**Background**

Search teams and soldiers must often look into a building, cellar or cave before anyone enters. They need a small tracked reconnaissance ground robot that one person carries in a pack, throws in by hand and steers by radio. It has to start work however it lands. We are a small machine shop building in batches.

**Goals**

- Mass 3 kg without payload.
- Packed size at most 320 mm long, 310 mm wide and 155 mm high. The antenna may stand higher if it folds.
- Drive at 1 m/s or more, for one hour of mixed use.
- Climb a 30 degree slope and a 120 mm ledge.
- Clear 35 mm of rubble when upright.
- Drive on whichever face it lands, and right itself.
- Show the operator the view ahead and behind, in daylight and darkness, and carry sound. The front view must tilt up and down.

**Constraints**

- Survive a 2 m fall onto concrete in any attitude, without payload.
- IP67.
- Carry 1 kg of payload on top while driving. Existing payloads bolt to four M4 holes on a 50 x 96 mm rectangle and take 14.4 V through a six-pole M12 connector.
- Charge from the teams' 24 V supply, which has a 5.5 x 2.1 mm plug.
- Stop within 1 s of losing radio contact.
- 100 robots a year. This is a premium product: reliability comes before price, but not at any price.
- A mould can be paid for only where one tool serves 200 or more identical pieces a year. Assembly is by hand, with ordinary tools.

**Design reasoning**

**What the throw, slope and ledge ask**

I design for 3.4 kg plus 1 kg of payload: 4.4 x 9.81 = 43 N.

- Slope: 43 x sin 30° = 21.5 N along the ground.
- Landing: I assume 3.6 kN on one wheel, about 110 times the robot's own weight. Drop tests must confirm it.
- Ledge: tracks filling the whole 155 mm height would still put their axles at about 77 mm, below a 120 mm edge. Tracks alone will not climb it.

**Layout**

1. **Two tracks stand proud of a flat hull, above and below.** The hull is 45 mm high and the axles are 66 mm above the floor, which leaves 43.5 mm under the belly. On its back, the robot still stands on its tracks. The antenna stands on a coil spring and folds.

2. **Two levers on the front axis do the climbing, righting and tilting.** Tracked arms would do it too, but need belts and wheels of their own. Plain blades reach 171 mm and turn endlessly. With the tracks against a 120 mm ledge, they rest on its edge at about 47°, with some 85 mm of blade beyond it. One shaft carries both blades and the front wheels, which saves a second set of bearings and seals.

3. **The hull is a tub that opens downwards.** A top lid would take the antenna, sockets and boards with it, and their leads would cross the seam. With a belly plate, only the battery's leads cross. Both pieces are milled from 6061-T6; a moulded shell needs a tool that 100 a year will not repay, and aluminium takes the motor drivers' heat. Sixteen M3 screws squeeze a 2 mm cord into a 1.55 mm groove, by 22%.

**Wheels that absorb the landing**

4. **The wheels are TPU, with twelve spokes of 2.1 mm.** They give before the axles do. Front and rear differ only in the aluminium core, so one injection mould makes 400 wheels a year. TPU flows through twelve holes in the core's flange and locks to it.

5. **The tracks are moulded rubber round two polyester tapes.** Sixteen studs on each wheel engage the track's holes in turn; the rear ones drive it and both sets guide it. There is no tensioner: the tapes hold the length, and 0.6 mm of spare length lets the top run arch by 6 mm.

6. **The rear bushes sit inside the wheel.** With bearings only in the hull wall, the landing acts 23 mm out: 3,600 x 23 / 98 = 840 MPa in a 10 mm axle. A turned housing carries two plain bushes to within 1 mm of the wheel's middle plane. The outer bush then takes 3,600 x 12.5 / 8 = 5.6 kN, or 80 MPa on 10 x 7 mm.

7. **The front shaft is 12 mm at the wheels, in hardened 420 stainless.** The landing bends it at the bush's middle with 3,600 x 26 / 170 = 550 MPa. Polyurethane buffers cushion blows on its ends.

**Drives**

| Axis | Needed | Available |
|---|---|---|
| Each track | 10.8 N x 0.061 m = 0.66 N m on the slope | 0.8 N m rated, 1.5 peak |
| Flippers, half the weight at full reach | 21.5 x 0.171 = 3.7 N m | 4.6 N m rated |
| Flippers, all the weight at full reach | 43 x 0.171 = 7.4 N m | 8 N m peak |

8. **Each track has its own 22 W brushless motor with a 35:1 head, in line with the rear axle.** A motor beside the axle would need another gear pair. The two motors lie end to end with the rear camera between them, 3.5 mm from each. A jaw coupling with a soft spider softens shocks to the gears.

9. **One 14 W motor turns both flippers**, through a 200:1 head and 18:36 spur gears. The motor's shaft runs on into a bush beyond the pinion, so the head does not carry the tooth load alone.

10. **A dry clutch protects this drive when a blade hits the ground.** Two linings slip at 2 x 0.4 x 780 N x 12.9 mm = 8 N m. That is only 8% above the 7.4 N m in the table, on an assumed friction of 0.4, so the slip must be measured as each clutch is set. An angle sensor reads the shaft itself, so slipping does not lose the position.

**Power, sight and leads**

11. **Four 18650 cells give 14.4 V and 50 Wh.** They lie low and central on the belly plate.

12. **The cameras look out of recesses that lean back 15°**, behind polycarbonate windows. White and infrared lamps stand in two pairs at the front and one at the rear. The flippers tilt the robot, and with it the front view.

13. **No cable crosses a turning joint.** On the main board each pin-out has its own plug. The motor drivers sleep unless the main board holds a line high, so a reset or a loose plug between the boards switches the motors off.

**Making**

- Milled: hull, belly plate, motor clamps.
- Turned: axles, housings, cores, clutch pieces. Gears are hobbed and case-hardened.
- Laser cut: flippers, bezels, battery strap. Flippers are 7075-T6, bent cold on a 22 mm radius; the outer fibre stretches 3 / 47 = 6.4%.
- Printed in PA12: camera cradles and battery tray, which need no tool that way.
- Bought: gearmotors, bearings, bushes, seals, cameras, radio, battery, connectors.

**Assembly and service**

1. Fit lenses, windows, lamps, cameras and deck fittings to the hull.
2. Screw in the motor saddles, slide the track motors in from the sides and add the drive housings with their axles.
3. Lay in the flipper motor with its pinion and bearing block, and close the clamps.
4. Set the clutch on the bench, hold it in mesh, pass the shaft through, fit the flipper housings and pin the clutch.
5. Fit boards and leads, then the belly plate with its battery.
6. Lay each track round its two wheels and slide them on together. Add flippers, hand nuts and cotters.
7. Screw on the antenna last.

Wheels, tracks, flippers and antenna change from outside. The battery charges through the deck, but replacing it means undoing sixteen screws of the belly plate and two of the strap.

**Check against the brief**

The model that follows does not yet have the soft caps for the flipper shaft's tips, nor the hold by motor current after a radio loss. Both hold up its release, as do the buyer's answers on mass and on brakes.

- Mass 3 kg: **missed**. The estimate is 3.38 kg: hull 0.94, wheels and tracks 0.78, track drives 0.41, flipper drive and blades 0.85, battery and electronics 0.40. Will the buyer take 3.4 kg, plus the soft caps? Even a magnesium hull, a third lighter, would save only 0.31 of the 0.38 kg too many.
- Size: **met**; 287 long, 274 over the shaft's tips, at most 310 with the caps that the fall calls for, and 138 mm high with the antenna folded.
- Speed: **met**; 205 rpm x 382 mm = 1.31 m/s.
- One hour: **to be tested**. It allows 50 W on average; both tracks at rated load take 2 x 1.8 A x 14.4 V = 52 W before radio and cameras. The buyer must first say how much of the hour is driving.
- Slope: torque **met** for a straight climb, before the tracks' own friction; grip and steering **to be tested**.
- Ledge, righting and driving on either face: **to be tested**. So is landing on a side, where the robot can rest on a shaft tip and a track's edge; the soft caps must be shaped so that it topples or the flippers can push it over.
- Clearance 35 mm: **met**, 43.5 mm.
- Views, darkness and sound: **met** in equipment; picture quality, and tilting up and down, **to be tested**.
- Fall of 2 m: **missed** squarely onto a thin tip of the flipper shaft, which I estimate bears about 1 m. Each end needs a soft cap that lands first and rests on the hand nut, clear of the tip and its cotter; the width limit leaves (310 - 274) / 2 = 18 mm a side. Its thickness must be worked out and proved in 2 m drops. Other attitudes **to be tested**.
- IP67: **to be tested**, through the vent's port.
- Payload: mounting, voltage and connector **met**; driving with 1 kg **to be tested**.
- Charging: **met**; a 5.5 x 2.1 mm jack for 24 V sits under the deck's screw cap.
- Radio loss: **to be tested** on the flat; **missed** on a slope until the tracks hold by motor current, and then to be tested there too. The controller starts to brake within 0.5 s, which leaves 0.5 s to stop. Down a 30° slope at full speed that takes (21.5 + 4.4 x 1.31 / 0.5) / 2 x 0.061 = 1.0 N m a track, of 1.5 at peak. It also takes a grip of 33 / (43 x cos 30°) = 0.89, where holding takes 0.58, so the tracks may slide; if they do, the controller must brake sooner or limit the speed downhill. So far it brakes by shorting the motors, which would let the robot creep there. It must then hold the tracks by motor current, which is not in the model yet: holding takes 0.66 N m, within the rated 0.8, but the motors' heat at standstill must be tested.
- Volume and tooling: **met**; only wheels and tracks need moulds, one for 400 wheels and one for 200 tracks a year. Cost: **not costed**.

There are no holding brakes. The tracks are to hold by motor current, and the flippers by gear friction and motor current. With its motors switched off by the button, a reset or an empty battery, the robot may roll down a slope. This stays open: each track motor needs a spring-applied brake, unless the buyer, who has yet to be asked, can do without one.

design.py (build123d, millimetres) builds the pieces and their assembly, and ends with product, the parts list, where each made piece names the folder of its shop programs. Its other words: bodies: what moves as one, the first standing still; joins: how the copies of a body hold; joints: a tree, each at 0 in the pose drawn; couples: gears, screws, belts and cables; rolls: how it runs on the floor; cables: drawn only; order: each copy with the way it comes from, and how far; show: about six seconds of the product at work; along: threaded on before the wire is fixed; carries: the load of its use; yearly: how many are made in a year; spec: the ratings, loads, sizes and flows of such a product; drives: what moves each axis; tools: tool points with their payload. Part 1 of 3:

FILE: design.py
"""Throwable tracked reconnaissance robot: a sealed hull between two rubber tracks, with two flippers on the front axis.

x is forward, y to the robot's left. Heights of what the hull carries count from the axles.
"""
import functools
import math

from build123d import *


SIDES = ENDS = (1, -1)  # left and right; front and rear
CLEAR = {2: 2.4, 2.5: 2.9, 3: 3.4, 4: 4.5}  # clearance holes, ISO 273
PITCH, FINE_PITCH = {2: 0.4, 2.5: 0.45, 3: 0.5, 4: 0.7, 6: 1}, 1
LEAD_IN = 0.4
EDGE_BREAK, MOUTH_BREAK = 0.3, 0.2  # on the cut edges and open holes of the hull and the belly plate that a hand meets
BOND_PLAY = 0.02  # an H7 seat with retaining compound

# Track
WHEELBASE = 155
WHEEL_R, BELT_T, LUG_H = 59, 3, 4
AXLE_X, AXLE_Z = WHEELBASE / 2, WHEEL_R + BELT_T + LUG_H
TRACK_Y, TRACK_W, TRACK_CROWN = 96, 48, 2.5
ARCH = 9  # degrees at which the top run leaves the wheels
TRACK_HOLES, TRACK_HOLE_D = 29, 9.5
PLY_W, PLY_T, PLY_Y = 6, 0.4, 7.5  # a fabric band on the track's pitch line, along either side of its holes
LUG_BAR, LUG_SWEEP, LUG_ROOT, LUG_TOP, LUG_TIP_H = 21, 14, 5, 3, 2.5

# Wheel
STUDS, STUD_D, STUD_TIP_D, STUD_H = 16, 8, 5, 6.5
SPOKES, SPOKE_T, CELL_R, NODE_R, DRAFT = 12, 2.1, 3, 5, 0.75
HUB_IN_R, HUB_R, HUB_W = 23.5, 26, 42
RING_IN_R, RING_R, RING_W = 42, 44.1, 24
RIM_IN_R, RIM_EDGE_R, RIM_W, RIM_LAND = 56, 57.8, 22, 18
WEB_T = 5  # the web that holds the core
CORE_D, CORE_Y, CORE_L, NOSE_D, NOSE_L = 32, 81.5, 29, 21, 2.5
CORE_FLANGE_D, CORE_FLANGE_T, KEY_HOLES, KEY_HOLE_D, KEY_CIRCLE = 44, 2, 12, 3, 38.5

# Hull
HULL_X, END_Y, WAIST_X, WAIST_Y, CORNER_R, WAIST_R, EDGE_R = 113, 64, 35, 76, 3.5, 40, 3
DECK_Z, BELLY_T = 22.5, 5
SEAM_Z = BELLY_T - DECK_Z
DECK_T, FLOOR_T, END_WALL, WAIST_WALL, INNER_Y, POCKET_R = 2, 1.6, 9, 3.5, 62.5, 5.5
CEILING, INNER_X = DECK_Z - DECK_T, HULL_X - END_WALL
BAY_X, BUMP_X, BUMP_FLAT, BUMP_H = 39, 17.5, 7, 5.5  # the wide bay amidships and its screw bumps
BLOCK_X, BLOCK_TOP_X, BLOCK_Y, OUTER_R = 97, 96, 22, 2  # the thick wall behind each camera
BOSS_Z, BOSS_D, LOW_BOSS_Z = 12, 7, 13
PAD_Y, PAD_W, PAD_Z, PAD_RUN = 73, 36, 17.5, 8  # seats of the bearing housings
SPIGOT_D, SPIGOT_BORE_L, FLANGE_D, FLANGE_T, FLANGE_CIRCLE, HOUSING_D = 30, 11.5, 44, 3, 38, 27
RECESS_W, RECESS_FOOT, TILT, CAMERA_Z = 38, 2, 15, 1.5
RECESS_X = HULL_X - RECESS_FOOT - (CAMERA_Z - SEAM_Z) * math.tan(math.radians(TILT))
BEZEL, BEZEL_R, BEZEL_T, VIEW, VIEW_R, BEZEL_SCREWS = 34, 4, 2, 27, 7, 27.4
WINDOW, WINDOW_R, WINDOW_T, WINDOW_PLAY, PORT, PORT_R = 28.6, 8.5, 2, 0.2, 25, 7
LAMP_Y, LAMP_PITCH, LAMP_SCREW_Z, LENS_D, LENS_BORE, LAMP_RECESS_D, LAMP_RECESS = 41, 14.4, 9.2, 12.9, 13, 15, 1.5
LAMP_PAIRS = [(1, 1), (1, -1), (-1, 1)]  # end, side
MIC_Y, MIC_BORE, MIC_L = -58.5, 4, 11
DISPLAY_Z, PANE, PANE_R, DISPLAY_PORT, DISPLAY_SCREWS = 1.2, (27.6, 21.6), 3, (22, 11), (22, 17)
VENT_X, VENT_THREAD, VENT_PITCH = -30, 6, 0.75
CRADLE_X, CRADLE_SCREW_Y = 88, 9.5
SCREW_SEAL, SCREW_SEAL_D, SCREW_SEAL_DEPTH = (4.5, 7, 1), 7.2, 0.75  # a bonded seal for M4 and the seat that centres it
ANTENNA, SOCKET, BUTTON, CHARGE = (97, 55), (-97, 35.5), (-94, 52), (-79, -33)
PANEL_THREAD = 12
PAYLOAD_HOLES, PAYLOAD_BOSS_D = (50, 96), 8
BLIND_THREAD, DEEP_THREAD = 6.5, 7
BELLY_END_Y, BELLY_CORNER, BELLY_EDGE, NOTCH_W, NOTCH_DEPTH, BELLY_CHAMFER = 27, (108.7, 60), 3, 6, 3, 0.8
BELLY_RELIEF = 0.6  # the plate passes between the housings' flanges
CORD_D, GROOVE_W, GROOVE_DEPTH, GROOVE_OUT, RIM_IN = 2, 2.5, 1.55, 1.3, 1.2

# Track drive, by its stations along y
MOTOR_D, MOTOR_SHAFT_D, MOTOR_L, MOTOR_Y, TRACK_MOTOR_L = 25, 6, 24, 67, 53
PILOT_L, PILOT_D, SENSORS_D, SENSORS_L = 5, 25.05, 22, 5
COUPLING_D, HUB_Y, JAW_Y, JAW_H, JAW_IN_D, SPIDER_ARM, SPIDER_T = 19, 67.5, 73.5, 3.7, 10.6, 4, 4
AXLE_D, AXLE_BUSH_Y, AXLE_BUSH_GAP, AXLE_FLOAT, AXLE_SHIM = 10, 80, 1, 0.1, (10.1, 16, 0.5)  # the bushes stand apart, so both seat on their flanges
AXLE_BUSH, SHAFT_BUSH, PINION_BUSH = (10, 12, 7, 18), (12, 14, 9, 20), (6, 8, 6)  # ISO 3547, lined with PTFE: bore, outside, length, flange
BUSH_FLANGE_T, BUSH_PLAY = 1, 0.04  # a journal's clearance once its bush is pressed into an H7 seat
AXLE_SEAL, AXLE_SEAL_Y, SEAL_RAMP, SEAL_RAMP_D = (10, 22, 4), 97.5, 1.5, 9.3
HEX_Y, HEX_AF, HEX_PLAY, AXLE_END_D, AXLE_END_Y = 103, 8, 0.06, 7.8, 119
CLAMP_L, CLAMP_W, CLAMP_RING_D, CLAMP_SCREWS, CLAMP_GAP, CLAMP_Y, CLAMP_FILLET = 39, 7, 29, 33.5, 0.4, 26.5, 2.2
CAP_EAR, SADDLE_SCREWS, SADDLE_FOOT, SADDLE_BORE, TENON_PLAY = 6.5, 24, 1.5, 5.3, 0.04
CLIP_T, CLIP_GROOVE_W, CORE_CLIP_T, CORE_GROOVE_W = 1, 1.1, 1.2, 1.3  # DIN 471 and DIN 472
CLIP_GROOVE = {10: 9.6, 12: 11.5, 28: 29.4}
ORING_CORD, ORING_GROOVE_D, ORING_GROOVE_W, ORING_DEPTH = 1.5, 27.6, 2, 1.15

# Flipper drive
MODULE, PINION_TEETH, GEAR_TEETH, BACKLASH = 1, 18, 36, 0.1
FLIPPER_MOTOR_X = AXLE_X - MODULE * (PINION_TEETH + GEAR_TEETH) / 2
FLIPPER_MOTOR_Y, FLIPPER_MOTOR_L, FLIPPER_CLAMP_Y = -13, 65, -8.5
PINION_W, PINION_HUB_D, PINION_HUB_L, KEY, GEAR_W = 9, 14, 6, 2, 8
PINION_BLOCK, PINION_BLOCK_Y, PINION_BLOCK_SCREWS, DOWEL = (21, 6, 19), 35, 15, (3, 8)
CLUTCH_Y, CLUTCH_END_Y, CLUTCH_D, CLUTCH_AF, CLUTCH_PIN, CLUTCH_PIN_Y = 17, 56, 18, 16.6, (3, 18), 52.5  # the pin's chamfers stand outside the hub's flats
PLATE_D, PLATE_T, LINING_BORE, LINING_T, DISC_BOSS_D, DISC_L = 32, 2.5, 18.2, 1.5, 23, 10
DISC_SPRING, SPRING_FITTED = (18.3, 35.5, 0.9), 1.35  # DIN 2093 C 35.5, which is 2.05 high when free
ADJUSTER_D, ADJUSTER_AF, ADJUSTER_T = 26, 24, 6
SHAFT_D, SHAFT_MID_D, SHAFT_BUSH_Y, BUFFER_T, THRUST_T = 12, 14, 65.5, 5, 2
SHAFT_SEAL, SHAFT_SEAL_Y = (12, 22, 5), 75
IDLER_BEARING, IDLER_BEARING_Y, IDLER_SPACER = (12, 28, 8), 85, 7  # 6001-2RS, on an h6 journal
MAGNET_D, MAGNET_T, SENSOR_Y = 17, 6, 50  # the ring ends under the sensor, where its field turns in the chip's plane

# Flipper
FLIPPER_Y, FLIPPER_T, FLIPPER_ANGLE = 121, 3, 4
FLIPPER_HEEL, FLIPPER_REACH, ROOT_W, TIP_W, HEEL_R, TIP_R = 13, 171, 28, 18.5, 10, 8
JOGGLE_AT, JOGGLE, JOGGLE_ANGLE, BEND_R = 16.5, 9, 20, 22  # 7075-T6 is bent cold, on a wide radius and across the grain
TRUSS_START, TRUSS_POST, TRUSS_BAY, TRUSS_END, RIB, CHORD, TRUSS_R = 51, 69, 18.5, 147, 2, 2.8, 0.7
FLIPPER_AF, FLIPPER_PLAY, NUT_THREAD, NUT_D, NUT_T = 9, 0.05, 6, 20, 7
SHAFT_TIP_D, SHAFT_END_Y = 4.7, 137
WHEEL_COTTER, FLIPPER_COTTER = 1.6, 1.2  # wire

# Deck fittings
BASE_D, BASE_T, BASE_NECK_D, BASE_H, BASE_CIRCLE = 21, 3, 11, 7, 16
FERRULE_D, FERRULE_L, FERRULE_KEY, BASE_PILOT_D, BASE_PILOT_L, BASE_SEAL_D = 7.4, 4.5, (6.6, 1.1), 7, 4, 10.8
COAX_D, COAX_BORE, COAX_SEAL_D, COAX_SEAL_L, COAX_SLEEVE_D = 1.8, 4.5, 4.9, 5, 7
PLUG_L, PLUG_NOSE, COAX_JACK_THREAD, COAX_JACK_PITCH, COAX_JACK_BODY = 6, (3.4, 3), 6, 0.75, (8, 5)  # MCX
COIL_WIRE, COIL_D, COIL_PITCH, COIL_TURNS = 1.5, 9, 3.2, 10
WHIP_D, WHIP_SHANK, WHIP_NECK, WHIP_L, WHIP_TIP_D = 10.5, 69, 103, 117, 6
CAP_D, COLLAR_T, CAP_H, CAP_EDGE = 38, 5, 13, 2
FLUTES, FLUTE_D, FLUTE_DEPTH, FLUTE_Z = 12, 6, 1, 4  # the cap's finger grips
CAP_THREAD, COLLAR_H, COLLAR_BORE, COLLAR_SCREWS, COLLAR_SEAL_D, JACK_THREAD, CAP_TOP = 30, 11, 12, 20, 32.5, 8, 3

# Cameras, boards and battery
CAMERA_BODY, CAMERA_T, CAMERA_SEAT, CAMERA_SCREWS, OBJECTIVE_D, OBJECTIVE_L = 21, 6, 13.5, 16, 17, 11
CRADLE_BAR, CRADLE_PLATE, CRADLE_T, INSERT_D = (10, 29, 8), 22, 2, 5
PCB_T, PCB_HOLE = 1.6, {2: 2.2, 3: 3.2}
BOARD_REAR, BOARD_FRONT, BOARD_INNER, BOARD_PLAY = -41, 29, 4.5, 1.4
ROW_Y, ROW_X, WALL_ROW_Y, WALL_ROW_X, BLIND_ROW_Y = 9, (-36, -7.5, 20.5), 67.5, (-35, 0, 35), -66
LAMP_BOARD, CLIP_REACH, CLIP_LOOP = (26, 23.6), 6.5, 7.6
DUCT, DUCT_X, DUCT_Y, DUCT_WALL = (5.6, 3, 10), 99.8, 15, 0.5
ANGLE_BOARD, ANGLE_SCREW_X, ANGLE_SCREW_PITCH = (22, 20), 85, 12
FRONT_LEDGE, REAR_LEDGE, REAR_LEDGE_Y = (81, 40), -86, -31
RADIO_LEDGE = (39.5, 61.5, -31.5)  # from, to and inner edge; it carries the pinion block too
HEAT_PAD, HEAT_PAD_AT = (50, 10), (-6, -28)
RADIO, RADIO_AT, RADIO_SCREWS = (27, 23, 11), (44.5, -50.3), 14
PACK, PACK_X, NEST, NEST_WALL, NEST_R = (74.5, 70, 19), -9.5, (80, 74), 2, 4.5
TRAY_H, TRAY_PLAY, TRAY_NOTCH, TRAY_NOTCH_X, TRAY_SILL = 14, 0.2, 13, 16, 4
MAIN_SOCKETS = {"link": (-24, 16), "rear camera": (BOARD_REAR, 17), "display": (BOARD_REAR, 26), "payload": (BOARD_REAR, 37), "rear lamps": (BOARD_REAR, 48), "radio": (21, 41),
                "angle": (4, 39), "front camera": (4, 46), "left lamps": (4, 53), "right lamps": (4, 60), "microphone": (-8, 57)}
MOTOR_SOCKETS = {"link": (-24, -16), "button": (BOARD_REAR, -17), "charge": (BOARD_REAR, -33), "left motor": (-31, -57), "right motor": (-13, -57), "flipper motor": (8, -44), "battery": (19, -57),
                 "thermistor": (23.5, -48)}
ANGLE_SOCKET, BATTERY_PINS = (AXLE_X - ANGLE_BOARD[0] / 2, 51.5), 5
FOAM_T, FOAM_SET = 3, 2
STRAP_W, STRAP_T, STRAP_R, STRAP_SCREW_Y, STRAP_END_Y, STRAP_BOSS_D, CLINCH_HOLE = 18, 2, 2, 47.5, 54, 14, 4.2

# What follows from the sizes
CROWN_R = ((TRACK_W / 2) ** 2 + TRACK_CROWN**2) / (2 * TRACK_CROWN)
ARCH_R = AXLE_X / math.sin(math.radians(ARCH))
ARCH_L = 2 * math.radians(ARCH) * ARCH_R
TRACK_PITCH = (WHEELBASE + ARCH_L) / (TRACK_HOLES - STUDS)
PITCH_R = STUDS * TRACK_PITCH / math.tau
TAPER = (WAIST_Y - END_Y) / (HULL_X - WAIST_X)
JOGGLE_RUN = JOGGLE / math.tan(math.radians(JOGGLE_ANGLE))
AXLE_FLANGE_Y, AXLE_BUSH_END_Y = JAW_Y + SPIDER_T, AXLE_BUSH_Y + 2 * AXLE_BUSH[2] + AXLE_BUSH_GAP
DRIVE_CLIP_Y = AXLE_BUSH_END_Y + AXLE_FLOAT + AXLE_SHIM[2]
IDLER_END_Y = IDLER_BEARING_Y + 2 * IDLER_BEARING[2] + IDLER_SPACER
WASHER_Y = CORE_Y + CORE_L + NOSE_L
WHEEL_COTTER_Y = WASHER_Y + 1.7 + WHEEL_COTTER / 2
NUT_Y = FLIPPER_Y + FLIPPER_T
FLIPPER_COTTER_Y = NUT_Y + NUT_T + 0.5 + FLIPPER_COTTER / 2
GEAR_Y = CLUTCH_Y + PLATE_T + LINING_T
PINION_Y, DISC_Y = GEAR_Y + (GEAR_W + PINION_W) / 2, GEAR_Y + GEAR_W + LINING_T
ADJUSTER_Y = DISC_Y + DISC_L + 2 * SPRING_FITTED
SHOULDER_Y = SHAFT_BUSH_Y - BUFFER_T - THRUST_T
DRIVE_HOUSING_Y, FLIPPER_HOUSING_Y = MOTOR_Y - PILOT_L, SHAFT_BUSH_Y + BUSH_FLANGE_T
TENON_W = SADDLE_SCREWS - BOSS_D - TENON_PLAY
COIL_H = COIL_TURNS * COIL_PITCH + COIL_WIRE
PACK_Z = -DECK_Z + FLOOR_T + FOAM_SET
STRAP_H, STRAP_LEG_Y = PACK_Z + PACK[2] - SEAM_Z, PACK[1] / 2 + STRAP_R + STRAP_T / 2


def polar(r, angle):
    return r * math.cos(math.radians(angle)), r * math.sin(math.radians(angle))


def circle_of(d, count, start=0):
    return [polar(d / 2, start + 360 * k / count) for k in range(count)]


def corners(width, height, at=(0, 0)):
    return [(at[0] + i * width / 2, at[1] + j * height / 2) for i in (1, -1) for j in (1, -1)]


def half_width(x):
    return WAIST_Y - max(abs(x) - WAIST_X, 0) * TAPER


def all_round(quarter):
    """The corners of an outline that is symmetric both ways, from those of its front left quarter."""
    half = quarter + [(-x, y) for x, y in reversed(quarter)]
    return half + [(x, -y) for x, y in reversed(half)]


FLANGE_SCREWS = circle_of(FLANGE_CIRCLE, 4, 45)
BELLY_NOTCHES = [(e * (HULL_X - BELLY_EDGE), s * BELLY_END_Y) for e in ENDS for s in SIDES]
BELLY_NOTCHES += [(k * BUMP_X, s * (half_width(k * BUMP_X) - BELLY_EDGE)) for k in (-3, -1, 1, 3) for s in SIDES]
BELLY_SCREWS = BELLY_NOTCHES + corners(2 * BELLY_CORNER[0], 2 * BELLY_CORNER[1])
CLAMPS = [(-AXLE_X, CLAMP_Y), (-AXLE_X, -CLAMP_Y), (FLIPPER_MOTOR_X, CLAMP_Y), (FLIPPER_MOTOR_X, FLIPPER_CLAMP_Y)]
SADDLE_HOLES, CAP_HOLES = ([(x + e * apart / 2, y) for x, y in CLAMPS for e in ENDS] for apart in (SADDLE_SCREWS, CLAMP_SCREWS))
MAIN_BOARD_HOLES = [(x, ROW_Y) for x in ROW_X] + [(x, WALL_ROW_Y) for x in WALL_ROW_X[:2]]
MOTOR_BOARD_HOLES = [(x, -ROW_Y) for x in ROW_X] + [(x, BLIND_ROW_Y) for x in WALL_ROW_X[:2]]
CABLE_CLIP = (WALL_ROW_X[2], WALL_ROW_Y)
ANGLE_HOLES = [(ANGLE_SCREW_X, SENSOR_Y + s * ANGLE_SCREW_PITCH / 2) for s in SIDES]
RADIO_HOLES = [(RADIO_AT[0], RADIO_AT[1] + s * RADIO_SCREWS / 2) for s in SIDES]
PINION_BLOCK_AT = (FLIPPER_MOTOR_X, -PINION_BLOCK_Y)
PINION_BLOCK_HOLES = [(FLIPPER_MOTOR_X + e * PINION_BLOCK_SCREWS / 2, -PINION_BLOCK_Y) for e in ENDS]
CRADLE_HOLES = corners(2 * CRADLE_X, 2 * CRADLE_SCREW_Y)
ANTENNA_HOLES = [(ANTENNA[0] + x, ANTENNA[1] + y) for x, y in circle_of(BASE_CIRCLE, 4, 45)]
COLLAR_HOLES = [(CHARGE[0], CHARGE[1] + s * COLLAR_SCREWS / 2) for s in SIDES]
LAMP_SCREWS = corners(LAMP_PITCH, 2 * LAMP_SCREW_Z)
STRAP_HOLES = [(PACK_X, s * STRAP_SCREW_Y) for s in SIDES]


# Frames
def outboard(x, y, side=1, angle=0):
    """On an axis across the robot at x, y from the middle on that side: z points outboard, x up from forward by angle."""
    ahead, up = polar(1, angle)
    return Plane((x, side * y, 0), x_dir=(ahead, 0, up), z_dir=(0, side, 0)).location


def end_face(end, y=0, z=0, depth=0):
    """In the front or rear face, or depth behind it: z points out, y up."""
    return Plane((end * (HULL_X - depth), y, z), x_dir=(0, end, 0), z_dir=(end, 0, 0)).location


def recess(end, depth=0):
    """In the middle of a camera's leaning face: z looks out, y up."""
    ahead, up = polar(1, TILT)
    return Plane((end * RECESS_X, 0, CAMERA_Z), x_dir=(0, end, 0), z_dir=(end * ahead, 0, up)).location * Pos(0, 0, -depth)


def hanging(x, y, z):
    """With z pointing down."""
    return Pos(x, y, z) * Rot(180, 0, 0)


# Sketches
def rounded(points, convex, concave=None):
    """A polygon, counter-clockwise, with its corners rounded: one radius, or one for each corner."""
    with BuildSketch() as sketch:
        Polygon(*points, align=None)
        for k, (x, y) in enumerate(points):
            (ax, ay), (bx, by) = points[k - 1], points[(k + 1) % len(points)]
            turns_left = (x - ax) * (by - y) > (y - ay) * (bx - x)
            radius = convex[k] if isinstance(convex, list) else convex if turns_left else concave or convex
            fillet(sketch.vertices().sort_by_distance((x, y, 0))[0], radius)
    return sketch.sketch


def half_section(outside, inside=None, grooves=()):
    """Half the section of a turned piece: (diameter, z) along its outside and its bore, less grooves (d0, d1, z0, z1)."""
    inside = inside or [(0, outside[0][1]), (0, outside[-1][1])]
    with BuildSketch(Plane.XZ) as sketch:
        Polygon(*[(d / 2, z) for d, z in outside + inside[::-1]], align=None)
        for d0, d1, z0, z1 in grooves:
            with Locations(((d0 + d1) / 4, (z0 + z1) / 2)):
                Rectangle(abs(d1 - d0) / 2, z1 - z0, mode=Mode.SUBTRACT)
    return sketch.sketch


def barrel(d, z0, z1, c0=LEAD_IN, c1=LEAD_IN):
    """One diameter of a turned outline, with a chamfer at either end; negative chamfers open a bore."""
    start = [(d - 2 * c0, z0), (d, z0 + abs(c0))] if c0 else [(d, z0)]
    return start + ([(d, z1 - abs(c1)), (d - 2 * c1, z1)] if c1 else [(d, z1)])


def all_but(kept):
    """What is cut from a round blank to leave this outline standing."""
    with BuildSketch() as sketch:
        Circle(kept.bounding_box().diagonal)
        add(kept, mode=Mode.SUBTRACT)
    return sketch.sketch


def two_flats(d, across):
    with BuildSketch() as sketch:
        Circle(d / 2)
        Rectangle(d, across, mode=Mode.INTERSECT)
    return sketch.sketch


def gear_outline(teeth):
    """Involute teeth of 20 degrees, the first on +x."""
    pitch = MODULE * teeth / 2
    base, root, tip = pitch * math.cos(math.radians(20)), pitch - 1.25 * MODULE, pitch + MODULE
    involute = lambda r: math.tan(math.acos(base / r)) - math.acos(base / r)
    half = lambda r: math.degrees((math.pi * MODULE / 2 - BACKLASH) / (2 * pitch) + involute(pitch) - involute(max(r, base)))
    radii = [root, (root + pitch) / 2, pitch - 0.3, pitch + 0.3, tip]
    with BuildSketch() as sketch:
        with BuildLine():
            for k in range(teeth):
                middle, following = 360 * k / teeth, 360 * (k + 1) / teeth
                Spline(*[polar(r, middle - half(r)) for r in radii])
                RadiusArc(polar(tip, middle - half(tip)), polar(tip, middle + half(tip)), -tip)
                Spline(*[polar(r, middle + half(r)) for r in reversed(radii)])
                RadiusArc(polar(root, middle + half(root)), polar(root, following - half(root)), -root)
        make_face()
    return sketch.sketch


# Hull
def deck_outline():
    return rounded(all_round([(HULL_X, END_Y), (WAIST_X, WAIST_Y)]), [CORNER_R, WAIST_R, WAIST_R, CORNER_R] * 2)


def seam_outline(pad=PAD_Y):
    """The deck's outline with the four flat seats of the bearing housings."""
    edge = AXLE_X + PAD_W / 2
    quarter = [(HULL_X, END_Y), (edge + PAD_RUN, half_width(edge + PAD_RUN)), (edge, pad), (WAIST_X + (WAIST_Y - pad) / TAPER, pad), (WAIST_X, WAIST_Y)]
    radii = [CORNER_R, 2 * POCKET_R, OUTER_R, WAIST_R, WAIST_R]
    return rounded(all_round(quarter), (radii + radii[::-1]) * 2)


def wall_corners():
    bay = WAIST_Y - WAIST_WALL
    bump = [(BUMP_X + BUMP_FLAT / 2 + BUMP_H, bay), (BUMP_X + BUMP_FLAT / 2, bay - BUMP_H), (BUMP_X - BUMP_FLAT / 2, bay - BUMP_H), (BUMP_X - BUMP_FLAT / 2 - BUMP_H, bay)]
    return [(INNER_X, INNER_Y), (BAY_X + bay - INNER_Y, INNER_Y), (BAY_X, bay), *bump]


def seal_outline(out):
    """Along the inside of the walls, or so far outside it."""
    with BuildSketch() as sketch:
        add(rounded(all_round(wall_corners()), POCKET_R))
        offset(amount=out)
    return sketch.sketch


def cavity_outline():
    return rounded(all_round([(BLOCK_X, BLOCK_Y), (INNER_X, BLOCK_Y), *wall_corners()]), [OUTER_R / 2, *[POCKET_R] * 16, OUTER_R / 2] * 2)


def low_bosses():
    """The payload's bosses and the motor board's heat pad, which stay clear of the boards."""
    with BuildSketch() as sketch:
        with Locations(*corners(*PAYLOAD_HOLES)):
            Circle(PAYLOAD_BOSS_D / 2)
        with Locations(HEAT_PAD_AT):
            SlotOverall(*HEAT_PAD)
    return sketch.sketch


def ceiling_outline():
    """Where the deck is thin: all but the ledges and bosses."""
    rear, front, inner = RADIO_LEDGE
    ledges = [(INNER_X, -INNER_Y), (INNER_X, -BLOCK_Y), (BLOCK_TOP_X, -BLOCK_Y), (BLOCK_TOP_X, BLOCK_Y), (INNER_X, BLOCK_Y), (INNER_X, FRONT_LEDGE[1]), FRONT_LEDGE,
              (FRONT_LEDGE[0], INNER_Y), (REAR_LEDGE, INNER_Y), (REAR_LEDGE, BLOCK_Y), (-BLOCK_TOP_X, BLOCK_Y), (-BLOCK_TOP_X, -BLOCK_Y), (REAR_LEDGE, -BLOCK_Y),
              (REAR_LEDGE, REAR_LEDGE_Y), (-INNER_X, REAR_LEDGE_Y), (-INNER_X, -INNER_Y), (rear, -INNER_Y), (rear, inner), (front, inner), (front, -INNER_Y)]
    bosses = [(x, y) for x, y in SADDLE_HOLES + MAIN_BOARD_HOLES + MOTOR_BOARD_HOLES if x > REAR_LEDGE and abs(y) < INNER_Y]
    with BuildSketch() as sketch:
        add(rounded(ledges, POCKET_R, OUTER_R))
        add(low_bosses(), mode=Mode.SUBTRACT)
        with Locations(*bosses):
            Circle(BOSS_D / 2, mode=Mode.SUBTRACT)
    return sketch.sketch


def recess_section():
    """What is taken out in front of the front camera: its face leans back, and rounds over into the deck."""
    face = lambda z: (RECESS_X + (CAMERA_Z - z) * math.tan(math.radians(TILT)), z)
    with BuildSketch(Plane.XZ) as sketch:
        Polygon(face(-DECK_Z), (HULL_X + 1, -DECK_Z), (HULL_X + 1, DECK_Z + 1), (BLOCK_X, DECK_Z + 1), (BLOCK_X, DECK_Z), face(DECK_Z), align=None)
        fillet(sketch.vertices().sort_by_distance((*face(DECK_Z), 0))[0], EDGE_R)
    return sketch.sketch


def lamp_recess():
    with BuildSketch() as sketch:
        with GridLocations(LAMP_PITCH, 0, 2, 1):
            Circle(LAMP_RECESS_D / 2)
    return sketch.sketch


# Tapped holes of the hull: thread, depth, and the frames of their mouths with z pointing out of the metal
HULL_TAPS = {
    "belly": (3, DEEP_THREAD, [hanging(x, y, SEAM_Z) for x, y in BELLY_SCREWS]),
    "bosses": (3, DEEP_THREAD, [hanging(x, y, BOSS_Z) for x, y in MOTOR_BOARD_HOLES + RADIO_HOLES + PINION_BLOCK_HOLES]),
    "saddles": (2.5, 5.5, [hanging(x, y, BOSS_Z) for x, y in SADDLE_HOLES]),
    "main board": (3, DECK_Z - BOSS_Z, [Pos(x, y, DECK_Z) for x, y in MAIN_BOARD_HOLES + [CABLE_CLIP]]),
    "angle board": (2, 5, [hanging(x, y, BOSS_Z) for x, y in ANGLE_HOLES]),
    "payload": (4, 5.5, [Pos(x, y, DECK_Z) for x, y in corners(*PAYLOAD_HOLES)]),
    "antenna": (2.5, 6, [Pos(x, y, DECK_Z) for x, y in ANTENNA_HOLES]),
    "coax": (COAX_JACK_THREAD, DECK_Z - BOSS_Z - BASE_PILOT_L, [Pos(*ANTENNA, DECK_Z - BASE_PILOT_L)]),
    "panel": (PANEL_THREAD, DECK_Z - BOSS_Z, [Pos(x, y, DECK_Z) for x, y in (SOCKET, BUTTON)]),
    "housings": (3, 6, [outboard(e * AXLE_X, PAD_Y, s) * Pos(x, y) for s in SIDES for e in ENDS for x, y in FLANGE_SCREWS]),
    "vent": (VENT_THREAD, WAIST_WALL + 1, [outboard(VENT_X, WAIST_Y)]),
    "lamps": (2, END_WALL, [end_face(e, s * LAMP_Y) * Pos(x, y) for e, s in LAMP_PAIRS for x, y in LAMP_SCREWS]),
    "display": (2, END_WALL - WINDOW_T, [end_face(-1, -LAMP_Y, DISPLAY_Z, WINDOW_T) * Pos(x, y) for x, y in corners(*DISPLAY_SCREWS)]),
    "bezels": (2, 4, [recess(e) * Pos(x, y) for e in ENDS for x, y in corners(BEZEL_SCREWS, BEZEL_SCREWS)]),
}
DOWN, UPWARD = (Align.CENTER, Align.CENTER, Align.MAX), (Align.CENTER, Align.CENTER, Align.MIN)


def make_hull():
    with BuildPart() as hull:
        extrude(Pos(0, 0, SEAM_Z) * deck_outline(), DECK_Z - SEAM_Z, dir=(0, 0, 1))
        fillet(hull.edges().group_by(Axis.Z)[-1], EDGE_R)
        extrude(Pos(0, 0, SEAM_Z) * seam_outline(), PAD_Z - SEAM_Z, dir=(0, 0, 1))
        extrude(Pos(0, 0, SEAM_Z) * cavity_outline(), BOSS_Z - SEAM_Z, dir=(0, 0, 1), mode=Mode.SUBTRACT)
        extrude(Pos(0, 0, BOSS_Z) * ceiling_outline(), CEILING - BOSS_Z, dir=(0, 0, 1), mode=Mode.SUBTRACT)
        extrude(Pos(0, 0, BOSS_Z) * low_bosses(), LOW_BOSS_Z - BOSS_Z, dir=(0, 0, 1), mode=Mode.SUBTRACT)
        for end in ENDS:  # camera recess, window seat and port
            extrude(Rot(0, 0, 90 - 90 * end) * recess_section(), RECESS_W / 2, both=True, mode=Mode.SUBTRACT)
            with BuildSketch(Plane(recess(end))):
                RectangleRounded(WINDOW + 2 * WINDOW_PLAY, WINDOW + 2 * WINDOW_PLAY, WINDOW_R + WINDOW_PLAY)
            extrude(amount=-WINDOW_T, mode=Mode.SUBTRACT)
            with BuildSketch(Plane(recess(end))):
                RectangleRounded(PORT, PORT, PORT_R)
            extrude(amount=-CAMERA_SEAT - 1, mode=Mode.SUBTRACT)
        for end, side in LAMP_PAIRS:
            extrude(end_face(end, side * LAMP_Y) * lamp_recess(), -LAMP_RECESS, mode=Mode.SUBTRACT)
            with Locations(end_face(end, side * LAMP_Y)), GridLocations(LAMP_PITCH, 0, 2, 1):
                Hole(LENS_BORE / 2, END_WALL)
        with Locations(end_face(1, MIC_Y)):
            Hole(MIC_BORE / 2, END_WALL + POCKET_R)
        with BuildSketch(Plane(end_face(-1, -LAMP_Y, DISPLAY_Z))):
            RectangleRounded(PANE[0] + 2 * WINDOW_PLAY, PANE[1] + 2 * WINDOW_PLAY, PANE_R + WINDOW_PLAY)
        extrude(amount=-WINDOW_T, mode=Mode.SUBTRACT)
        with BuildSketch(Plane(end_face(-1, -LAMP_Y, DISPLAY_Z))):
            RectangleRounded(*DISPLAY_PORT, PANE_R)
        extrude(amount=-END_WALL, mode=Mode.SUBTRACT)
        with Locations(*[outboard(e * AXLE_X, PAD_Y, s) for e in ENDS for s in SIDES]):  # H7, with a lead-in for the O-ring
            CounterSinkHole(SPIGOT_D / 2, SPIGOT_D / 2 + LEAD_IN, SPIGOT_BORE_L, 90)
        with Locations(Pos(0, 0, DECK_Z)):
            with Locations(*CRADLE_HOLES):
                CounterBoreHole(CLEAR[4] / 2, SCREW_SEAL_D / 2, SCREW_SEAL_DEPTH, DECK_T)
            for places, d in ((COLLAR_HOLES, CLEAR[3]), ([CHARGE], COLLAR_BORE - 2)):
                with Locations(*places):
                    Hole(d / 2, DECK_T)
            with Locations(ANTENNA):
                CounterBoreHole(BASE_PILOT_D / 2, BASE_SEAL_D / 2, ORING_DEPTH, BASE_PILOT_L + 0.5)
        with Locations(hanging(*PINION_BLOCK_AT, BOSS_Z)):  # reamed for the dowel
            Hole(DOWEL[0] / 2, DOWEL[1] / 2 + 1)
        for d, depth, places in HULL_TAPS.values():
            with Locations(*places):
                Cylinder(d / 2, depth, align=DOWN, mode=Mode.SUBTRACT)
    return hull.part


def belly_pockets():
    """The thin floor round the battery's nest, and the nest."""
    with BuildSketch() as frame:
        with Locations((PACK_X, 0)):
            RectangleRounded(NEST[0] + 2 * NEST_WALL, NEST[1] + 2 * NEST_WALL, NEST_R + NEST_WALL)
            SlotCenterToCenter(2 * STRAP_SCREW_Y, STRAP_BOSS_D, rotation=90)
        fillet([v for v in frame.vertices() if abs(abs(v.Y) - NEST[1] / 2 - NEST_WALL) < 0.01 and abs(v.X - PACK_X) < STRAP_BOSS_D], NEST_R)
    with BuildSketch() as sketch:
        add(seal_outline(-RIM_IN))
        add(frame.sketch, mode=Mode.SUBTRACT)
        with Locations((PACK_X, 0)):
            RectangleRounded(*NEST, NEST_R)
    return sketch.sketch


def belly_notches():
    """Seats of the screw heads, open to the edge."""
    with BuildSketch() as sketch:
        for x, y in BELLY_NOTCHES:
            way = (math.copysign(1, x), 0) if abs(y) == BELLY_END_Y else (0, math.copysign(1, y))
            SlotCenterPoint((x + way[0] * BELLY_EDGE, y + way[1] * BELLY_EDGE), (x, y), NOTCH_W)
    return sketch.sketch


def make_belly_plate():
    with BuildPart() as plate:
        extrude(seam_outline(PAD_Y - BELLY_RELIEF), BELLY_T, dir=(0, 0, -1))
        chamfer(plate.edges().group_by(Axis.Z)[0], BELLY_CHAMFER)
        extrude(belly_pockets(), BELLY_T - FLOOR_T, dir=(0, 0, -1), mode=Mode.SUBTRACT)
        extrude(seal_outline(GROOVE_OUT + GROOVE_W / 2) - seal_outline(GROOVE_OUT - GROOVE_W / 2), GROOVE_DEPTH, dir=(0, 0, -1), mode=Mode.SUBTRACT)
        extrude(Pos(0, 0, -BELLY_T) * belly_notches(), NOTCH_DEPTH, dir=(0, 0, 1), mode=Mode.SUBTRACT)
        with Locations(*[hanging(x, y, -BELLY_T) for x, y in BELLY_NOTCHES]):
            Hole(CLEAR[3] / 2, BELLY_T)
        with Locations(*[hanging(x, y, -BELLY_T) for x, y in BELLY_SCREWS[len(BELLY_NOTCHES):]]):
            CounterBoreHole(CLEAR[3] / 2, NOTCH_W / 2, NOTCH_DEPTH, BELLY_T)
        with Locations(*[hanging(x, y, -BELLY_T) for x, y in STRAP_HOLES]):
            CounterSinkHole(CLEAR[3] / 2, 1.12 * 3, BELLY_T, 90)
    return plate.part


def make_bezel():
    with BuildPart() as bezel:
        with BuildSketch():
            RectangleRounded(BEZEL, BEZEL, BEZEL_R)
            RectangleRounded(VIEW, VIEW, VIEW_R, mode=Mode.SUBTRACT)
        extrude(amount=BEZEL_T)
        with Locations(Pos(0, 0, BEZEL_T)), GridLocations(BEZEL_SCREWS, BEZEL_SCREWS, 2, 2):
            CounterSinkHole(CLEAR[2] / 2, 1.12 * 2, BEZEL_T, 90)
    return bezel.part


def flat_piece(width, height, radius, thickness):
    with BuildPart() as piece:
        with BuildSketch():
            RectangleRounded(width, height, radius)
        extrude(amount=thickness)
    return piece.part


def make_camera_window():
    return flat_piece(WINDOW, WINDOW, WINDOW_R, WINDOW_T)


def make_display_window():
    return flat_piece(*PANE, PANE_R, WINDOW_T)


def make_camera_cradle():
    """Hangs from the deck at its origin, and holds the camera square to its window."""
    seat = Pos(-CRADLE_X, 0, -CEILING) * recess(1, CAMERA_SEAT)
    with BuildPart() as cradle:
        Box(*CRADLE_BAR, align=DOWN)
        with BuildSketch(Plane(seat)):
            with Locations((0, CRADLE_BAR[2] / 2)):
                RectangleRounded(CRADLE_PLATE, CRADLE_PLATE + CRADLE_BAR[2], 4)
            Circle(OBJECTIVE_D / 2 + 0.25, mode=Mode.SUBTRACT)
            with Locations(*circle_of(CAMERA_SCREWS * math.sqrt(2), 2, 45)):
                Circle(CLEAR[2] / 2, mode=Mode.SUBTRACT)
        extrude(amount=CRADLE_T)
        with GridLocations(0, 2 * CRADLE_SCREW_Y, 1, 2):
            Hole(INSERT_D / 2, CRADLE_BAR[2] - 1)
    return cradle.part


# Running gear
def crown(y):
    """How far the track and the rim fall away at y from their middle."""
    return CROWN_R - math.sqrt(CROWN_R**2 - y**2)


def station(run):
    """A frame on the track, so far along its pitch line from the front: its origin a wheel's radius inside the belt, z outward, y to the left."""
    wrap, arch = math.radians(90 - ARCH) * PITCH_R, ARCH_L + 2 * math.radians(ARCH) * PITCH_R
    quarter, length = math.pi / 2 * PITCH_R, TRACK_HOLES * TRACK_PITCH
    run = (run + quarter) % length - quarter
    if run <= wrap:
        x, z, angle = AXLE_X, 0, math.degrees(run / PITCH_R)
    elif run <= wrap + arch:
        angle = 90 - ARCH + 2 * ARCH * (run - wrap) / arch
        x, z = polar(ARCH_R, angle)
        z -= ARCH_R * math.cos(math.radians(ARCH))
    elif run <= 2 * wrap + arch + quarter:
        x, z, angle = -AXLE_X, 0, 90 + ARCH + math.degrees((run - wrap - arch) / PITCH_R)
    else:
        x, z, angle = -AXLE_X + run - 2 * wrap - arch - quarter, 0, 270
    return Pos(x, 0, z) * Rot(0, 90 - angle, 0)


HOLE_RUNS = [(k + 0.5) * TRACK_PITCH for k in range(TRACK_HOLES)]
REAR_WHEEL_ANGLE = -math.degrees(ARCH_L / PITCH_R) % (360 / STUDS)  # its studs stand in the track's holes


def belt_section(inner, outer):
    with BuildSketch() as sketch:
        with BuildLine():
            arcs = [ThreePointArc((r - TRACK_CROWN, -TRACK_W / 2), (r, 0), (r - TRACK_CROWN, TRACK_W / 2)) for r in (inner, outer)]
            Line(arcs[0] @ 0, arcs[1] @ 0)
            Line(arcs[0] @ 1, arcs[1] @ 1)
        make_face()
    return sketch.sketch


def belt(section):
    """A plain band: round the front wheel, over the arch, round the rear wheel and along the floor."""
    across = (0, -1, 0)
    at = lambda x, angle: Pos(x, 0, 0) * Rot(0, -angle, 0) * section
    with BuildPart() as band:
        revolve(at(AXLE_X, -90), Axis((AXLE_X, 0, 0), across), 180 - ARCH)
        revolve(at(AXLE_X, 90 - ARCH), Axis((0, 0, -ARCH_R * math.cos(math.radians(ARCH))), across), 2 * ARCH)
        revolve(at(-AXLE_X, 90 + ARCH), Axis((-AXLE_X, 0, 0), across), 180 - ARCH)
        extrude(at(-AXLE_X, 270), WHEELBASE, dir=(1, 0, 0))
    return band.part


def lug(run):
    """A chevron: a bar across the middle, and two wings that sweep to the edges."""
    sections = []
    for y in (-TRACK_W / 2 + 0.5, -LUG_BAR / 2, LUG_BAR / 2, TRACK_W / 2 - 0.5):
        wing, face = abs(y) > LUG_BAR / 2, WHEEL_R + BELT_T - crown(y)
        foot, top = face - BELT_T / 2, face + LUG_TIP_H if wing else AXLE_Z
        outline = [(-LUG_ROOT / 2, y, foot), (LUG_ROOT / 2, y, foot), (LUG_TOP / 2, y, top), (-LUG_TOP / 2, y, top)]
        sections.append(station(run - LUG_SWEEP * wing) * Wire.make_polygon(outline))
    return Solid.make_loft(sections, ruled=True)


@functools.cache
def track_body():
    with BuildPart() as track:
        add(belt(belt_section(WHEEL_R, WHEEL_R + BELT_T)))
        add([lug(run + TRACK_PITCH / 2) for run in HOLE_RUNS])
        with Locations(*[station(run) * Pos(0, 0, WHEEL_R) for run in HOLE_RUNS]):
            Cylinder(TRACK_HOLE_D / 2, 3 * BELT_T, mode=Mode.SUBTRACT)
    return track.part.fix()


def make_track_ply():
    """The track bends about this fabric, so its holes keep the studs' pitch round the wheels and under pull."""
    with BuildSketch() as section, Locations((PITCH_R, 0)):
        Rectangle(PLY_T, PLY_W)
    return belt(section.sketch)


def track_plies():
    return [Pos(0, s * PLY_Y, 0) * make_track_ply() for s in SIDES]


def make_track():
    with BuildPart() as track:
        add(track_body())
        add(track_plies(), mode=Mode.SUBTRACT)
    return track.part.fix()


def wheel_cell(inner, outer, grow=0):
    """The opening between two spokes and two rings, rounded more at the middle ring; it grows with the draft."""
    with BuildSketch() as sketch:
        Circle(outer + grow)
        Circle(inner - grow, mode=Mode.SUBTRACT)
        apex = Vector(*polar((SPOKE_T / 2 - grow) / math.sin(math.pi / SPOKES), 180 / SPOKES))
        Polygon(apex, apex + (2 * outer, 0), apex + polar(2 * outer, 360 / SPOKES), align=None, mode=Mode.INTERSECT)
        at_ring = lambda v: RING_IN_R - 1 < math.hypot(v.X, v.Y) < RING_R + 1
        nodes, others = ([Vector(v) for v in sketch.vertices() if at_ring(v) == wanted] for wanted in (True, False))
        for places, radius in ((nodes, NODE_R), (others, CELL_R)):
            fillet([sketch.vertices().sort_by_distance(place)[0] for place in places], radius + grow)
    return sketch.sketch


def wheel_cells():
    """All the openings on the +z side of the parting."""
    depth = HUB_W / 2 + 1
    grow = depth * math.tan(math.radians(DRAFT))
    with BuildPart() as pair:
        for inner, outer in ((HUB_R, RING_IN_R), (RING_R, RIM_IN_R)):
            loft([wheel_cell(inner, outer), Pos(0, 0, depth) * wheel_cell(inner, outer, grow)], ruled=True)
    return [Rot(0, 0, 360 * k / SPOKES) * cell for k in range(SPOKES) for cell in pair.part.solids()]


def wheel_blank():
    """Rim, studs, dished faces and hub cups, without the openings."""
    lean = (HUB_W - WEB_T) / 2 * math.tan(math.radians(DRAFT))
    face = [(CORE_D / 2, WEB_T / 2), (HUB_IN_R - lean, WEB_T / 2), (HUB_IN_R, HUB_W / 2), (HUB_R + 0.5, HUB_W / 2)]
    rim = [(RING_IN_R, RING_W / 2), (RIM_IN_R, RIM_W / 2), (RIM_EDGE_R, RIM_W / 2), (WHEEL_R - crown(RIM_LAND / 2), RIM_LAND / 2)]
    with BuildPart() as blank:
        with BuildSketch(Plane.XZ):
            with BuildLine():
                Polyline(*face)
                SagittaArc(face[-1], rim[0], -1)
                Polyline(*rim)
                mirror(about=Plane.XZ)
                ThreePointArc(rim[-1], (WHEEL_R, 0), (rim[-1][0], -RIM_LAND / 2))
                Line(face[0], (CORE_D / 2, -WEB_T / 2))
            make_face()
        revolve(axis=Axis.Z)
        with BuildPart(mode=Mode.PRIVATE) as stud:
            Cone(STUD_D / 2, STUD_TIP_D / 2, STUD_H + 1, align=UPWARD)
            fillet(stud.edges().sort_by(Axis.Z)[-1], 0.4 * STUD_TIP_D)
        with PolarLocations(WHEEL_R - 1, STUDS, 180 / STUDS):
            add(stud.part, rotation=(0, 90, 0))
    return blank.part


def core_flange():
    """The flange that the wheel is moulded round; the elastomer runs through its holes."""
    with BuildSketch() as sketch:
        Circle(CORE_FLANGE_D / 2)
        Circle(CORE_D / 2 - 1, mode=Mode.SUBTRACT)
        with Locations(*circle_of(KEY_CIRCLE, KEY_HOLES)):
            Circle(KEY_HOLE_D / 2, mode=Mode.SUBTRACT)
    return sketch.sketch


def make_wheel():
    cells = wheel_cells()
    with BuildPart() as wheel:
        add(wheel_blank())
        add(cells + [cell.mirror(Plane.XY) for cell in cells], mode=Mode.SUBTRACT)
        extrude(core_flange(), CORE_FLANGE_T / 2, both=True, mode=Mode.SUBTRACT)
    return wheel.part


# Turned pieces: outside, bore and grooves, as (diameter, z)
CORE_MID = TRACK_Y - CORE_Y
CORE_OUTSIDE = (barrel(CORE_D, 0, CORE_MID - CORE_FLANGE_T / 2, c1=0) + barrel(CORE_FLANGE_D, CORE_MID - CORE_FLANGE_T / 2, CORE_MID + CORE_FLANGE_T / 2, 0, 0)
                + barrel(CORE_D, CORE_MID + CORE_FLANGE_T / 2, CORE_L, 0, 1) + barrel(NOSE_D, CORE_L, CORE_L + NOSE_L, 0))
DRIVE_CORE = dict(outside=CORE_OUTSIDE, inside=barrel(HOUSING_D + 1.5, 0, HEX_Y - CORE_Y, -LEAD_IN, 0) + barrel(HEX_AF, HEX_Y - CORE_Y, CORE_L + NOSE_L, 0, 0))
IDLER_CLIP_Z, IDLER_SEAT_Z = IDLER_BEARING_Y - CORE_Y, IDLER_END_Y - CORE_Y
IDLER_CORE = dict(outside=CORE_OUTSIDE, inside=barrel(IDLER_BEARING[1] + BOND_PLAY, 0, IDLER_SEAT_Z, -LEAD_IN, 0) + barrel(25, IDLER_SEAT_Z, IDLER_SEAT_Z + 0.5, 0, 0) + barrel(18, IDLER_SEAT_Z + 0.5, CORE_L + NOSE_L, 0, 0),
                  grooves=[(IDLER_BEARING[1] - 1, CLIP_GROOVE[28], IDLER_CLIP_Z - CORE_GROOVE_W, IDLER_CLIP_Z)])


def housing_outside(start, end):
    flange = PAD_Y - start
    return barrel(SPIGOT_D - 0.05, 0, flange, c1=0) + barrel(FLANGE_D, flange, flange + FLANGE_T, 0) + barrel(HOUSING_D, flange + FLANGE_T, end - start, 0)


ORING_Y = PAD_Y - 3.5
oring_groove = lambda start: (ORING_GROOVE_D, SPIGOT_D + 1, ORING_Y - start - ORING_GROOVE_W / 2, ORING_Y - start + ORING_GROOVE_W / 2)
BUSH_SEAT_Z, BUSH_SEAT_END_Z, AXLE_SEAL_Z, DRIVE_HOUSING_L = (y - DRIVE_HOUSING_Y for y in (AXLE_BUSH_Y + BUSH_FLANGE_T, AXLE_BUSH_END_Y - BUSH_FLANGE_T, AXLE_SEAL_Y, HEX_Y - 1))

DRIVE_HOUSING = dict(outside=housing_outside(DRIVE_HOUSING_Y, HEX_Y - 1),
                     inside=barrel(PILOT_D, 0, PILOT_L, -LEAD_IN, 0) + barrel(COUPLING_D + 1, PILOT_L, BUSH_SEAT_Z, 0, 0) + barrel(AXLE_BUSH[1], BUSH_SEAT_Z, BUSH_SEAT_END_Z, -LEAD_IN, -LEAD_IN)
                     + barrel(AXLE_BUSH[3] + 1.5, BUSH_SEAT_END_Z, AXLE_SEAL_Z, 0, 0) + barrel(AXLE_SEAL[1], AXLE_SEAL_Z, DRIVE_HOUSING_L, 0, -LEAD_IN),
                     grooves=[oring_groove(DRIVE_HOUSING_Y)])
SHAFT_SEAL_Z = SHAFT_SEAL_Y - FLIPPER_HOUSING_Y
FLIPPER_HOUSING = dict(outside=housing_outside(FLIPPER_HOUSING_Y, SHAFT_SEAL_Y + SHAFT_SEAL[2] + 0.5),
                       inside=barrel(SHAFT_BUSH[1], 0, SHAFT_SEAL_Z, -LEAD_IN, 0) + barrel(SHAFT_SEAL[1], SHAFT_SEAL_Z, SHAFT_SEAL_Z + SHAFT_SEAL[2] + 0.5, 0, -LEAD_IN),
                       grooves=[oring_groove(FLIPPER_HOUSING_Y)])
axle_z = lambda y: y - AXLE_FLANGE_Y
DRIVE_AXLE = dict(outside=barrel(COUPLING_D, -JAW_H, axle_z(AXLE_BUSH_Y), 0, 0) + barrel(AXLE_D, axle_z(AXLE_BUSH_Y), axle_z(HEX_Y - SEAL_RAMP), 0, 0)
                  + barrel(SEAL_RAMP_D, axle_z(HEX_Y), axle_z(WASHER_Y - 0.3), 0, (SEAL_RAMP_D - AXLE_END_D) / 2) + barrel(AXLE_END_D, axle_z(WASHER_Y - 0.3), axle_z(AXLE_END_Y), 0, 0.8)[1:],
                  grooves=[(CLIP_GROOVE[10], AXLE_D + 1, axle_z(DRIVE_CLIP_Y), axle_z(DRIVE_CLIP_Y) + CLIP_GROOVE_W)])
COUPLING_HUB = dict(outside=barrel(COUPLING_D, HUB_Y - JAW_Y, JAW_H, c1=0), inside=barrel(MOTOR_SHAFT_D, HUB_Y - JAW_Y, JAW_H, -0.3, 0))
STEP_Y, THREAD_END_Y = NUT_Y - 0.4, NUT_Y + NUT_T
SHAFT_END = barrel(SHAFT_D, SHOULDER_Y, STEP_Y, 0, 0.6) + barrel(NUT_THREAD, STEP_Y, THREAD_END_Y, 0, (NUT_THREAD - SHAFT_TIP_D) / 2) + barrel(SHAFT_TIP_D, THREAD_END_Y, SHAFT_END_Y, 0)[1:]
SHAFT_GROOVES = [(CLIP_GROOVE[12], SHAFT_D + 1, IDLER_BEARING_Y - CLIP_GROOVE_W, IDLER_BEARING_Y), (SHAFT_TIP_D, NUT_THREAD + 1, STEP_Y, STEP_Y + 1.6)]
FLIPPER_SHAFT = dict(outside=[(d, -z) for d, z in reversed(SHAFT_END)] + barrel(SHAFT_MID_D, -SHOULDER_Y, SHOULDER_Y, 0.2, 0.2) + SHAFT_END,
                     grooves=SHAFT_GROOVES + [(d0, d1, -z1, -z0) for d0, d1, z0, z1 in SHAFT_GROOVES])
CLUTCH_L, CLUTCH_FLAT_Z, CLUTCH_THREAD_Z = (y - CLUTCH_Y for y in (CLUTCH_END_Y, DISC_Y - 1, ADJUSTER_Y - 2))
CLUTCH_HUB = dict(outside=barrel(PLATE_D, 0, PLATE_T, c1=0) + barrel(CLUTCH_D, PLATE_T, CLUTCH_L, 0, 0.6), inside=barrel(SHAFT_MID_D + 0.1, 0, CLUTCH_L, -0.8, 0))
CLUTCH_DISC = dict(outside=barrel(PLATE_D, 0, PLATE_T, 0) + barrel(DISC_BOSS_D, PLATE_T, DISC_L, 0), inside=barrel(CLUTCH_AF - 1, 0, DISC_L, 0, 0))


def ring(bore, d, length, edge=0.2):
    return dict(outside=barrel(d, 0, length, edge, edge), inside=barrel(bore, 0, length, -edge, -edge))


IDLER_INNER, IDLER_OUTER = ring(SHAFT_D + 0.1, 15, IDLER_SPACER), ring(25, IDLER_BEARING[1] - 0.1, IDLER_SPACER)
FLIPPER_SLEEVE = ring(SHAFT_D + 0.1, 15.5, FLIPPER_Y - IDLER_END_Y)
HAND_NUT = dict(outside=barrel(NUT_D, 0, NUT_T, c1=1), inside=barrel(NUT_THREAD, 0, NUT_T, 0, 0))  # its rim is knurled
ADJUSTER = dict(outside=barrel(ADJUSTER_D, 0, ADJUSTER_T), inside=barrel(CLUTCH_D, 0, ADJUSTER_T, 0, 0))
PINION_BLANK = dict(outside=barrel(MODULE * (PINION_TEETH + 2), 0, PINION_W, 0, 0) + barrel(PINION_HUB_D, PINION_W, PINION_W + PINION_HUB_L, 0),
                    inside=barrel(MOTOR_SHAFT_D, 0, PINION_W + PINION_HUB_L, -0.3, 0))
GEAR_BLANK = dict(outside=barrel(MODULE * (GEAR_TEETH + 2), 0, GEAR_W, 0, 0), inside=barrel(CLUTCH_D + 0.06, 0, GEAR_W, -LEAD_IN, 0))
ferrule_key = lambda middle: (FERRULE_KEY[0], FERRULE_D + 1, middle - FERRULE_KEY[1] / 2, middle + FERRULE_KEY[1] / 2)  # holds the resin that the spring's end turns are bedded in
ANTENNA_BASE = dict(outside=barrel(BASE_PILOT_D - 0.1, -BASE_PILOT_L, 0, c1=0) + barrel(BASE_D, 0, BASE_T, 0) + barrel(BASE_NECK_D, BASE_T, BASE_H, 0) + barrel(FERRULE_D, BASE_H, BASE_H + FERRULE_L, 0),
                    inside=barrel(COAX_BORE, -BASE_PILOT_L, BASE_H + FERRULE_L, 0, 0), grooves=[ferrule_key(BASE_H + FERRULE_L / 2)])
CHARGE_COLLAR = dict(outside=barrel(CAP_D, 0, COLLAR_T, c1=0.8) + barrel(CAP_THREAD, COLLAR_T, COLLAR_H, 0, 0.6),
                     inside=barrel(COLLAR_BORE, 0, COLLAR_T, 0, 0) + barrel(JACK_THREAD, COLLAR_T, COLLAR_H, 0, 0),
                     grooves=[(ORING_GROOVE_D, CAP_THREAD + 1, COLLAR_T, COLLAR_T + ORING_GROOVE_W)])
CHARGE_CAP = dict(outside=barrel(CAP_D, 0, CAP_H, 0.8, CAP_EDGE), inside=barrel(CAP_THREAD, 0, CAP_H - CAP_TOP, -LEAD_IN, 0) + [(0, CAP_H - CAP_TOP), (0, CAP_H)])


def turned(profile):
    with BuildPart() as piece:
        revolve(half_section(**profile), Axis.Z)
    return piece.part


def wheel_core(profile, hexagon):
    with BuildPart() as core:
        revolve(half_section(**profile), Axis.Z)
        with Locations(Pos(0, 0, CORE_MID)), Locations(*circle_of(KEY_CIRCLE, KEY_HOLES)):
            Cylinder(KEY_HOLE_D / 2, CORE_FLANGE_T, mode=Mode.SUBTRACT)
        if hexagon:
            with BuildSketch():
                RegularPolygon((HEX_AF + HEX_PLAY) / 2, 6, major_radius=False)
            extrude(amount=CORE_L + NOSE_L, mode=Mode.SUBTRACT)
    return core.part


def make_drive_core():
    return wheel_core(DRIVE_CORE, hexagon=True)


def make_idler_core():
    return wheel_core(IDLER_CORE, hexagon=False)


def bearing_housing(profile, start):
    with BuildPart() as housing:
        revolve(half_section(**profile), Axis.Z)
        with Locations(*[(x, y, PAD_Y + FLANGE_T - start) for x, y in FLANGE_SCREWS]):
            Hole(CLEAR[3] / 2, FLANGE_T)
    return housing.part


def make_drive_housing():
    return bearing_housing(DRIVE_HOUSING, DRIVE_HOUSING_Y)


def make_flipper_housing():
    return bearing_housing(FLIPPER_HOUSING, FLIPPER_HOUSING_Y)


def spider_outline(play=0):
    with BuildSketch() as sketch:
        with PolarLocations(0, 2, angular_range=180):
            Rectangle(COUPLING_D, SPIDER_ARM - play)
        Circle(JAW_IN_D / 2 - play)
    return sketch.sketch


def jaws():
    """Two opposite jaws of the coupling, which bear on the spider's arms."""
    with BuildSketch() as sketch:
        with PolarLocations(math.sqrt(2) * SPIDER_ARM / 2, 2, 45):
            Rectangle(COUPLING_D, COUPLING_D, rotation=-45, align=Align.MIN)
        Circle(COUPLING_D / 2, mode=Mode.INTERSECT)
        Circle(JAW_IN_D / 2, mode=Mode.SUBTRACT)
    return sketch.sketch


def make_coupling_hub():
    with BuildPart() as hub:
        revolve(half_section(**COUPLING_HUB), Axis.Z)
        extrude(all_but(jaws()), JAW_H, mode=Mode.SUBTRACT)
        Box(MOTOR_SHAFT_D / 2 + KEY / 2, KEY, JAW_Y - HUB_Y, align=(Align.MIN, Align.CENTER, Align.MAX), mode=Mode.SUBTRACT)  # DIN 6885
        with Locations(Pos(0, 0, (HUB_Y - JAW_Y) / 2) * Rot(0, -90, 0)):  # M3 set screw
            Cylinder(3 / 2, COUPLING_D, align=UPWARD, mode=Mode.SUBTRACT)
    return hub.part


def make_spider():
    with BuildPart() as spider:
        with BuildSketch():
            add(spider_outline())
            Circle(COUPLING_D / 2 - 0.2, mode=Mode.INTERSECT)
            Circle(MOTOR_SHAFT_D / 2 + 0.2, mode=Mode.SUBTRACT)
        extrude(amount=SPIDER_T)
    return spider.part


def make_drive_axle():
    with BuildPart() as axle:
        revolve(half_section(**DRIVE_AXLE), Axis.Z)
        extrude(all_but(Rot(0, 0, 90) * jaws()), -JAW_H, mode=Mode.SUBTRACT)
        with BuildSketch(Plane.XY.offset(axle_z(HEX_Y))):
            Circle(AXLE_D)
            RegularPolygon(HEX_AF / 2, 6, major_radius=False, mode=Mode.SUBTRACT)
        extrude(amount=WASHER_Y - HEX_Y, mode=Mode.SUBTRACT)
        with Locations(Pos(0, 0, axle_z(WHEEL_COTTER_Y)) * Rot(0, 90, 0)):
            Cylinder(WHEEL_COTTER / 2 + 0.1, AXLE_D, mode=Mode.SUBTRACT)
    return axle.part


def cap_outline():
    with BuildSketch() as sketch:
        Rectangle(CLAMP_L, 2 * CAP_EAR)
        Circle(CLAMP_RING_D / 2)
        fillet([v for v in sketch.vertices() if abs(v.X) < CLAMP_RING_D / 2 - 1], CLAMP_FILLET)
        Circle(MOTOR_D / 2, mode=Mode.SUBTRACT)
        split(bisect_by=Plane.XZ.offset(-CLAMP_GAP), keep=Keep.BOTTOM)
    return sketch.sketch


def saddle_outline():
    """Its tenon stands between the two bosses that it is screwed to, and so places the motor."""
    with BuildSketch() as sketch:
        Rectangle(TENON_W, CLAMP_RING_D)
        chamfer(sketch.vertices(), LEAD_IN)
        Rectangle(CLAMP_L, 2 * BOSS_Z)
        Circle(MOTOR_D / 2, mode=Mode.SUBTRACT)
        split(bisect_by=Plane.XZ.offset(-CLAMP_GAP), keep=Keep.BOTTOM)
    return sketch.sketch


def make_motor_saddle():
    with BuildPart() as saddle:
        extrude(saddle_outline(), CLAMP_W / 2, both=True)
        with BuildSketch(Plane.XZ), GridLocations(CLAMP_SCREWS, 0, 2, 1):  # M2.5
            Circle(2.5 / 2)
        extrude(amount=-CLAMP_GAP - BLIND_THREAD, mode=Mode.SUBTRACT)
        with Locations(Plane.XZ), GridLocations(SADDLE_SCREWS, 0, 2, 1):
            CounterBoreHole(CLEAR[2.5] / 2, SADDLE_BORE / 2, BOSS_Z - SADDLE_FOOT, BOSS_Z)
    return saddle.part
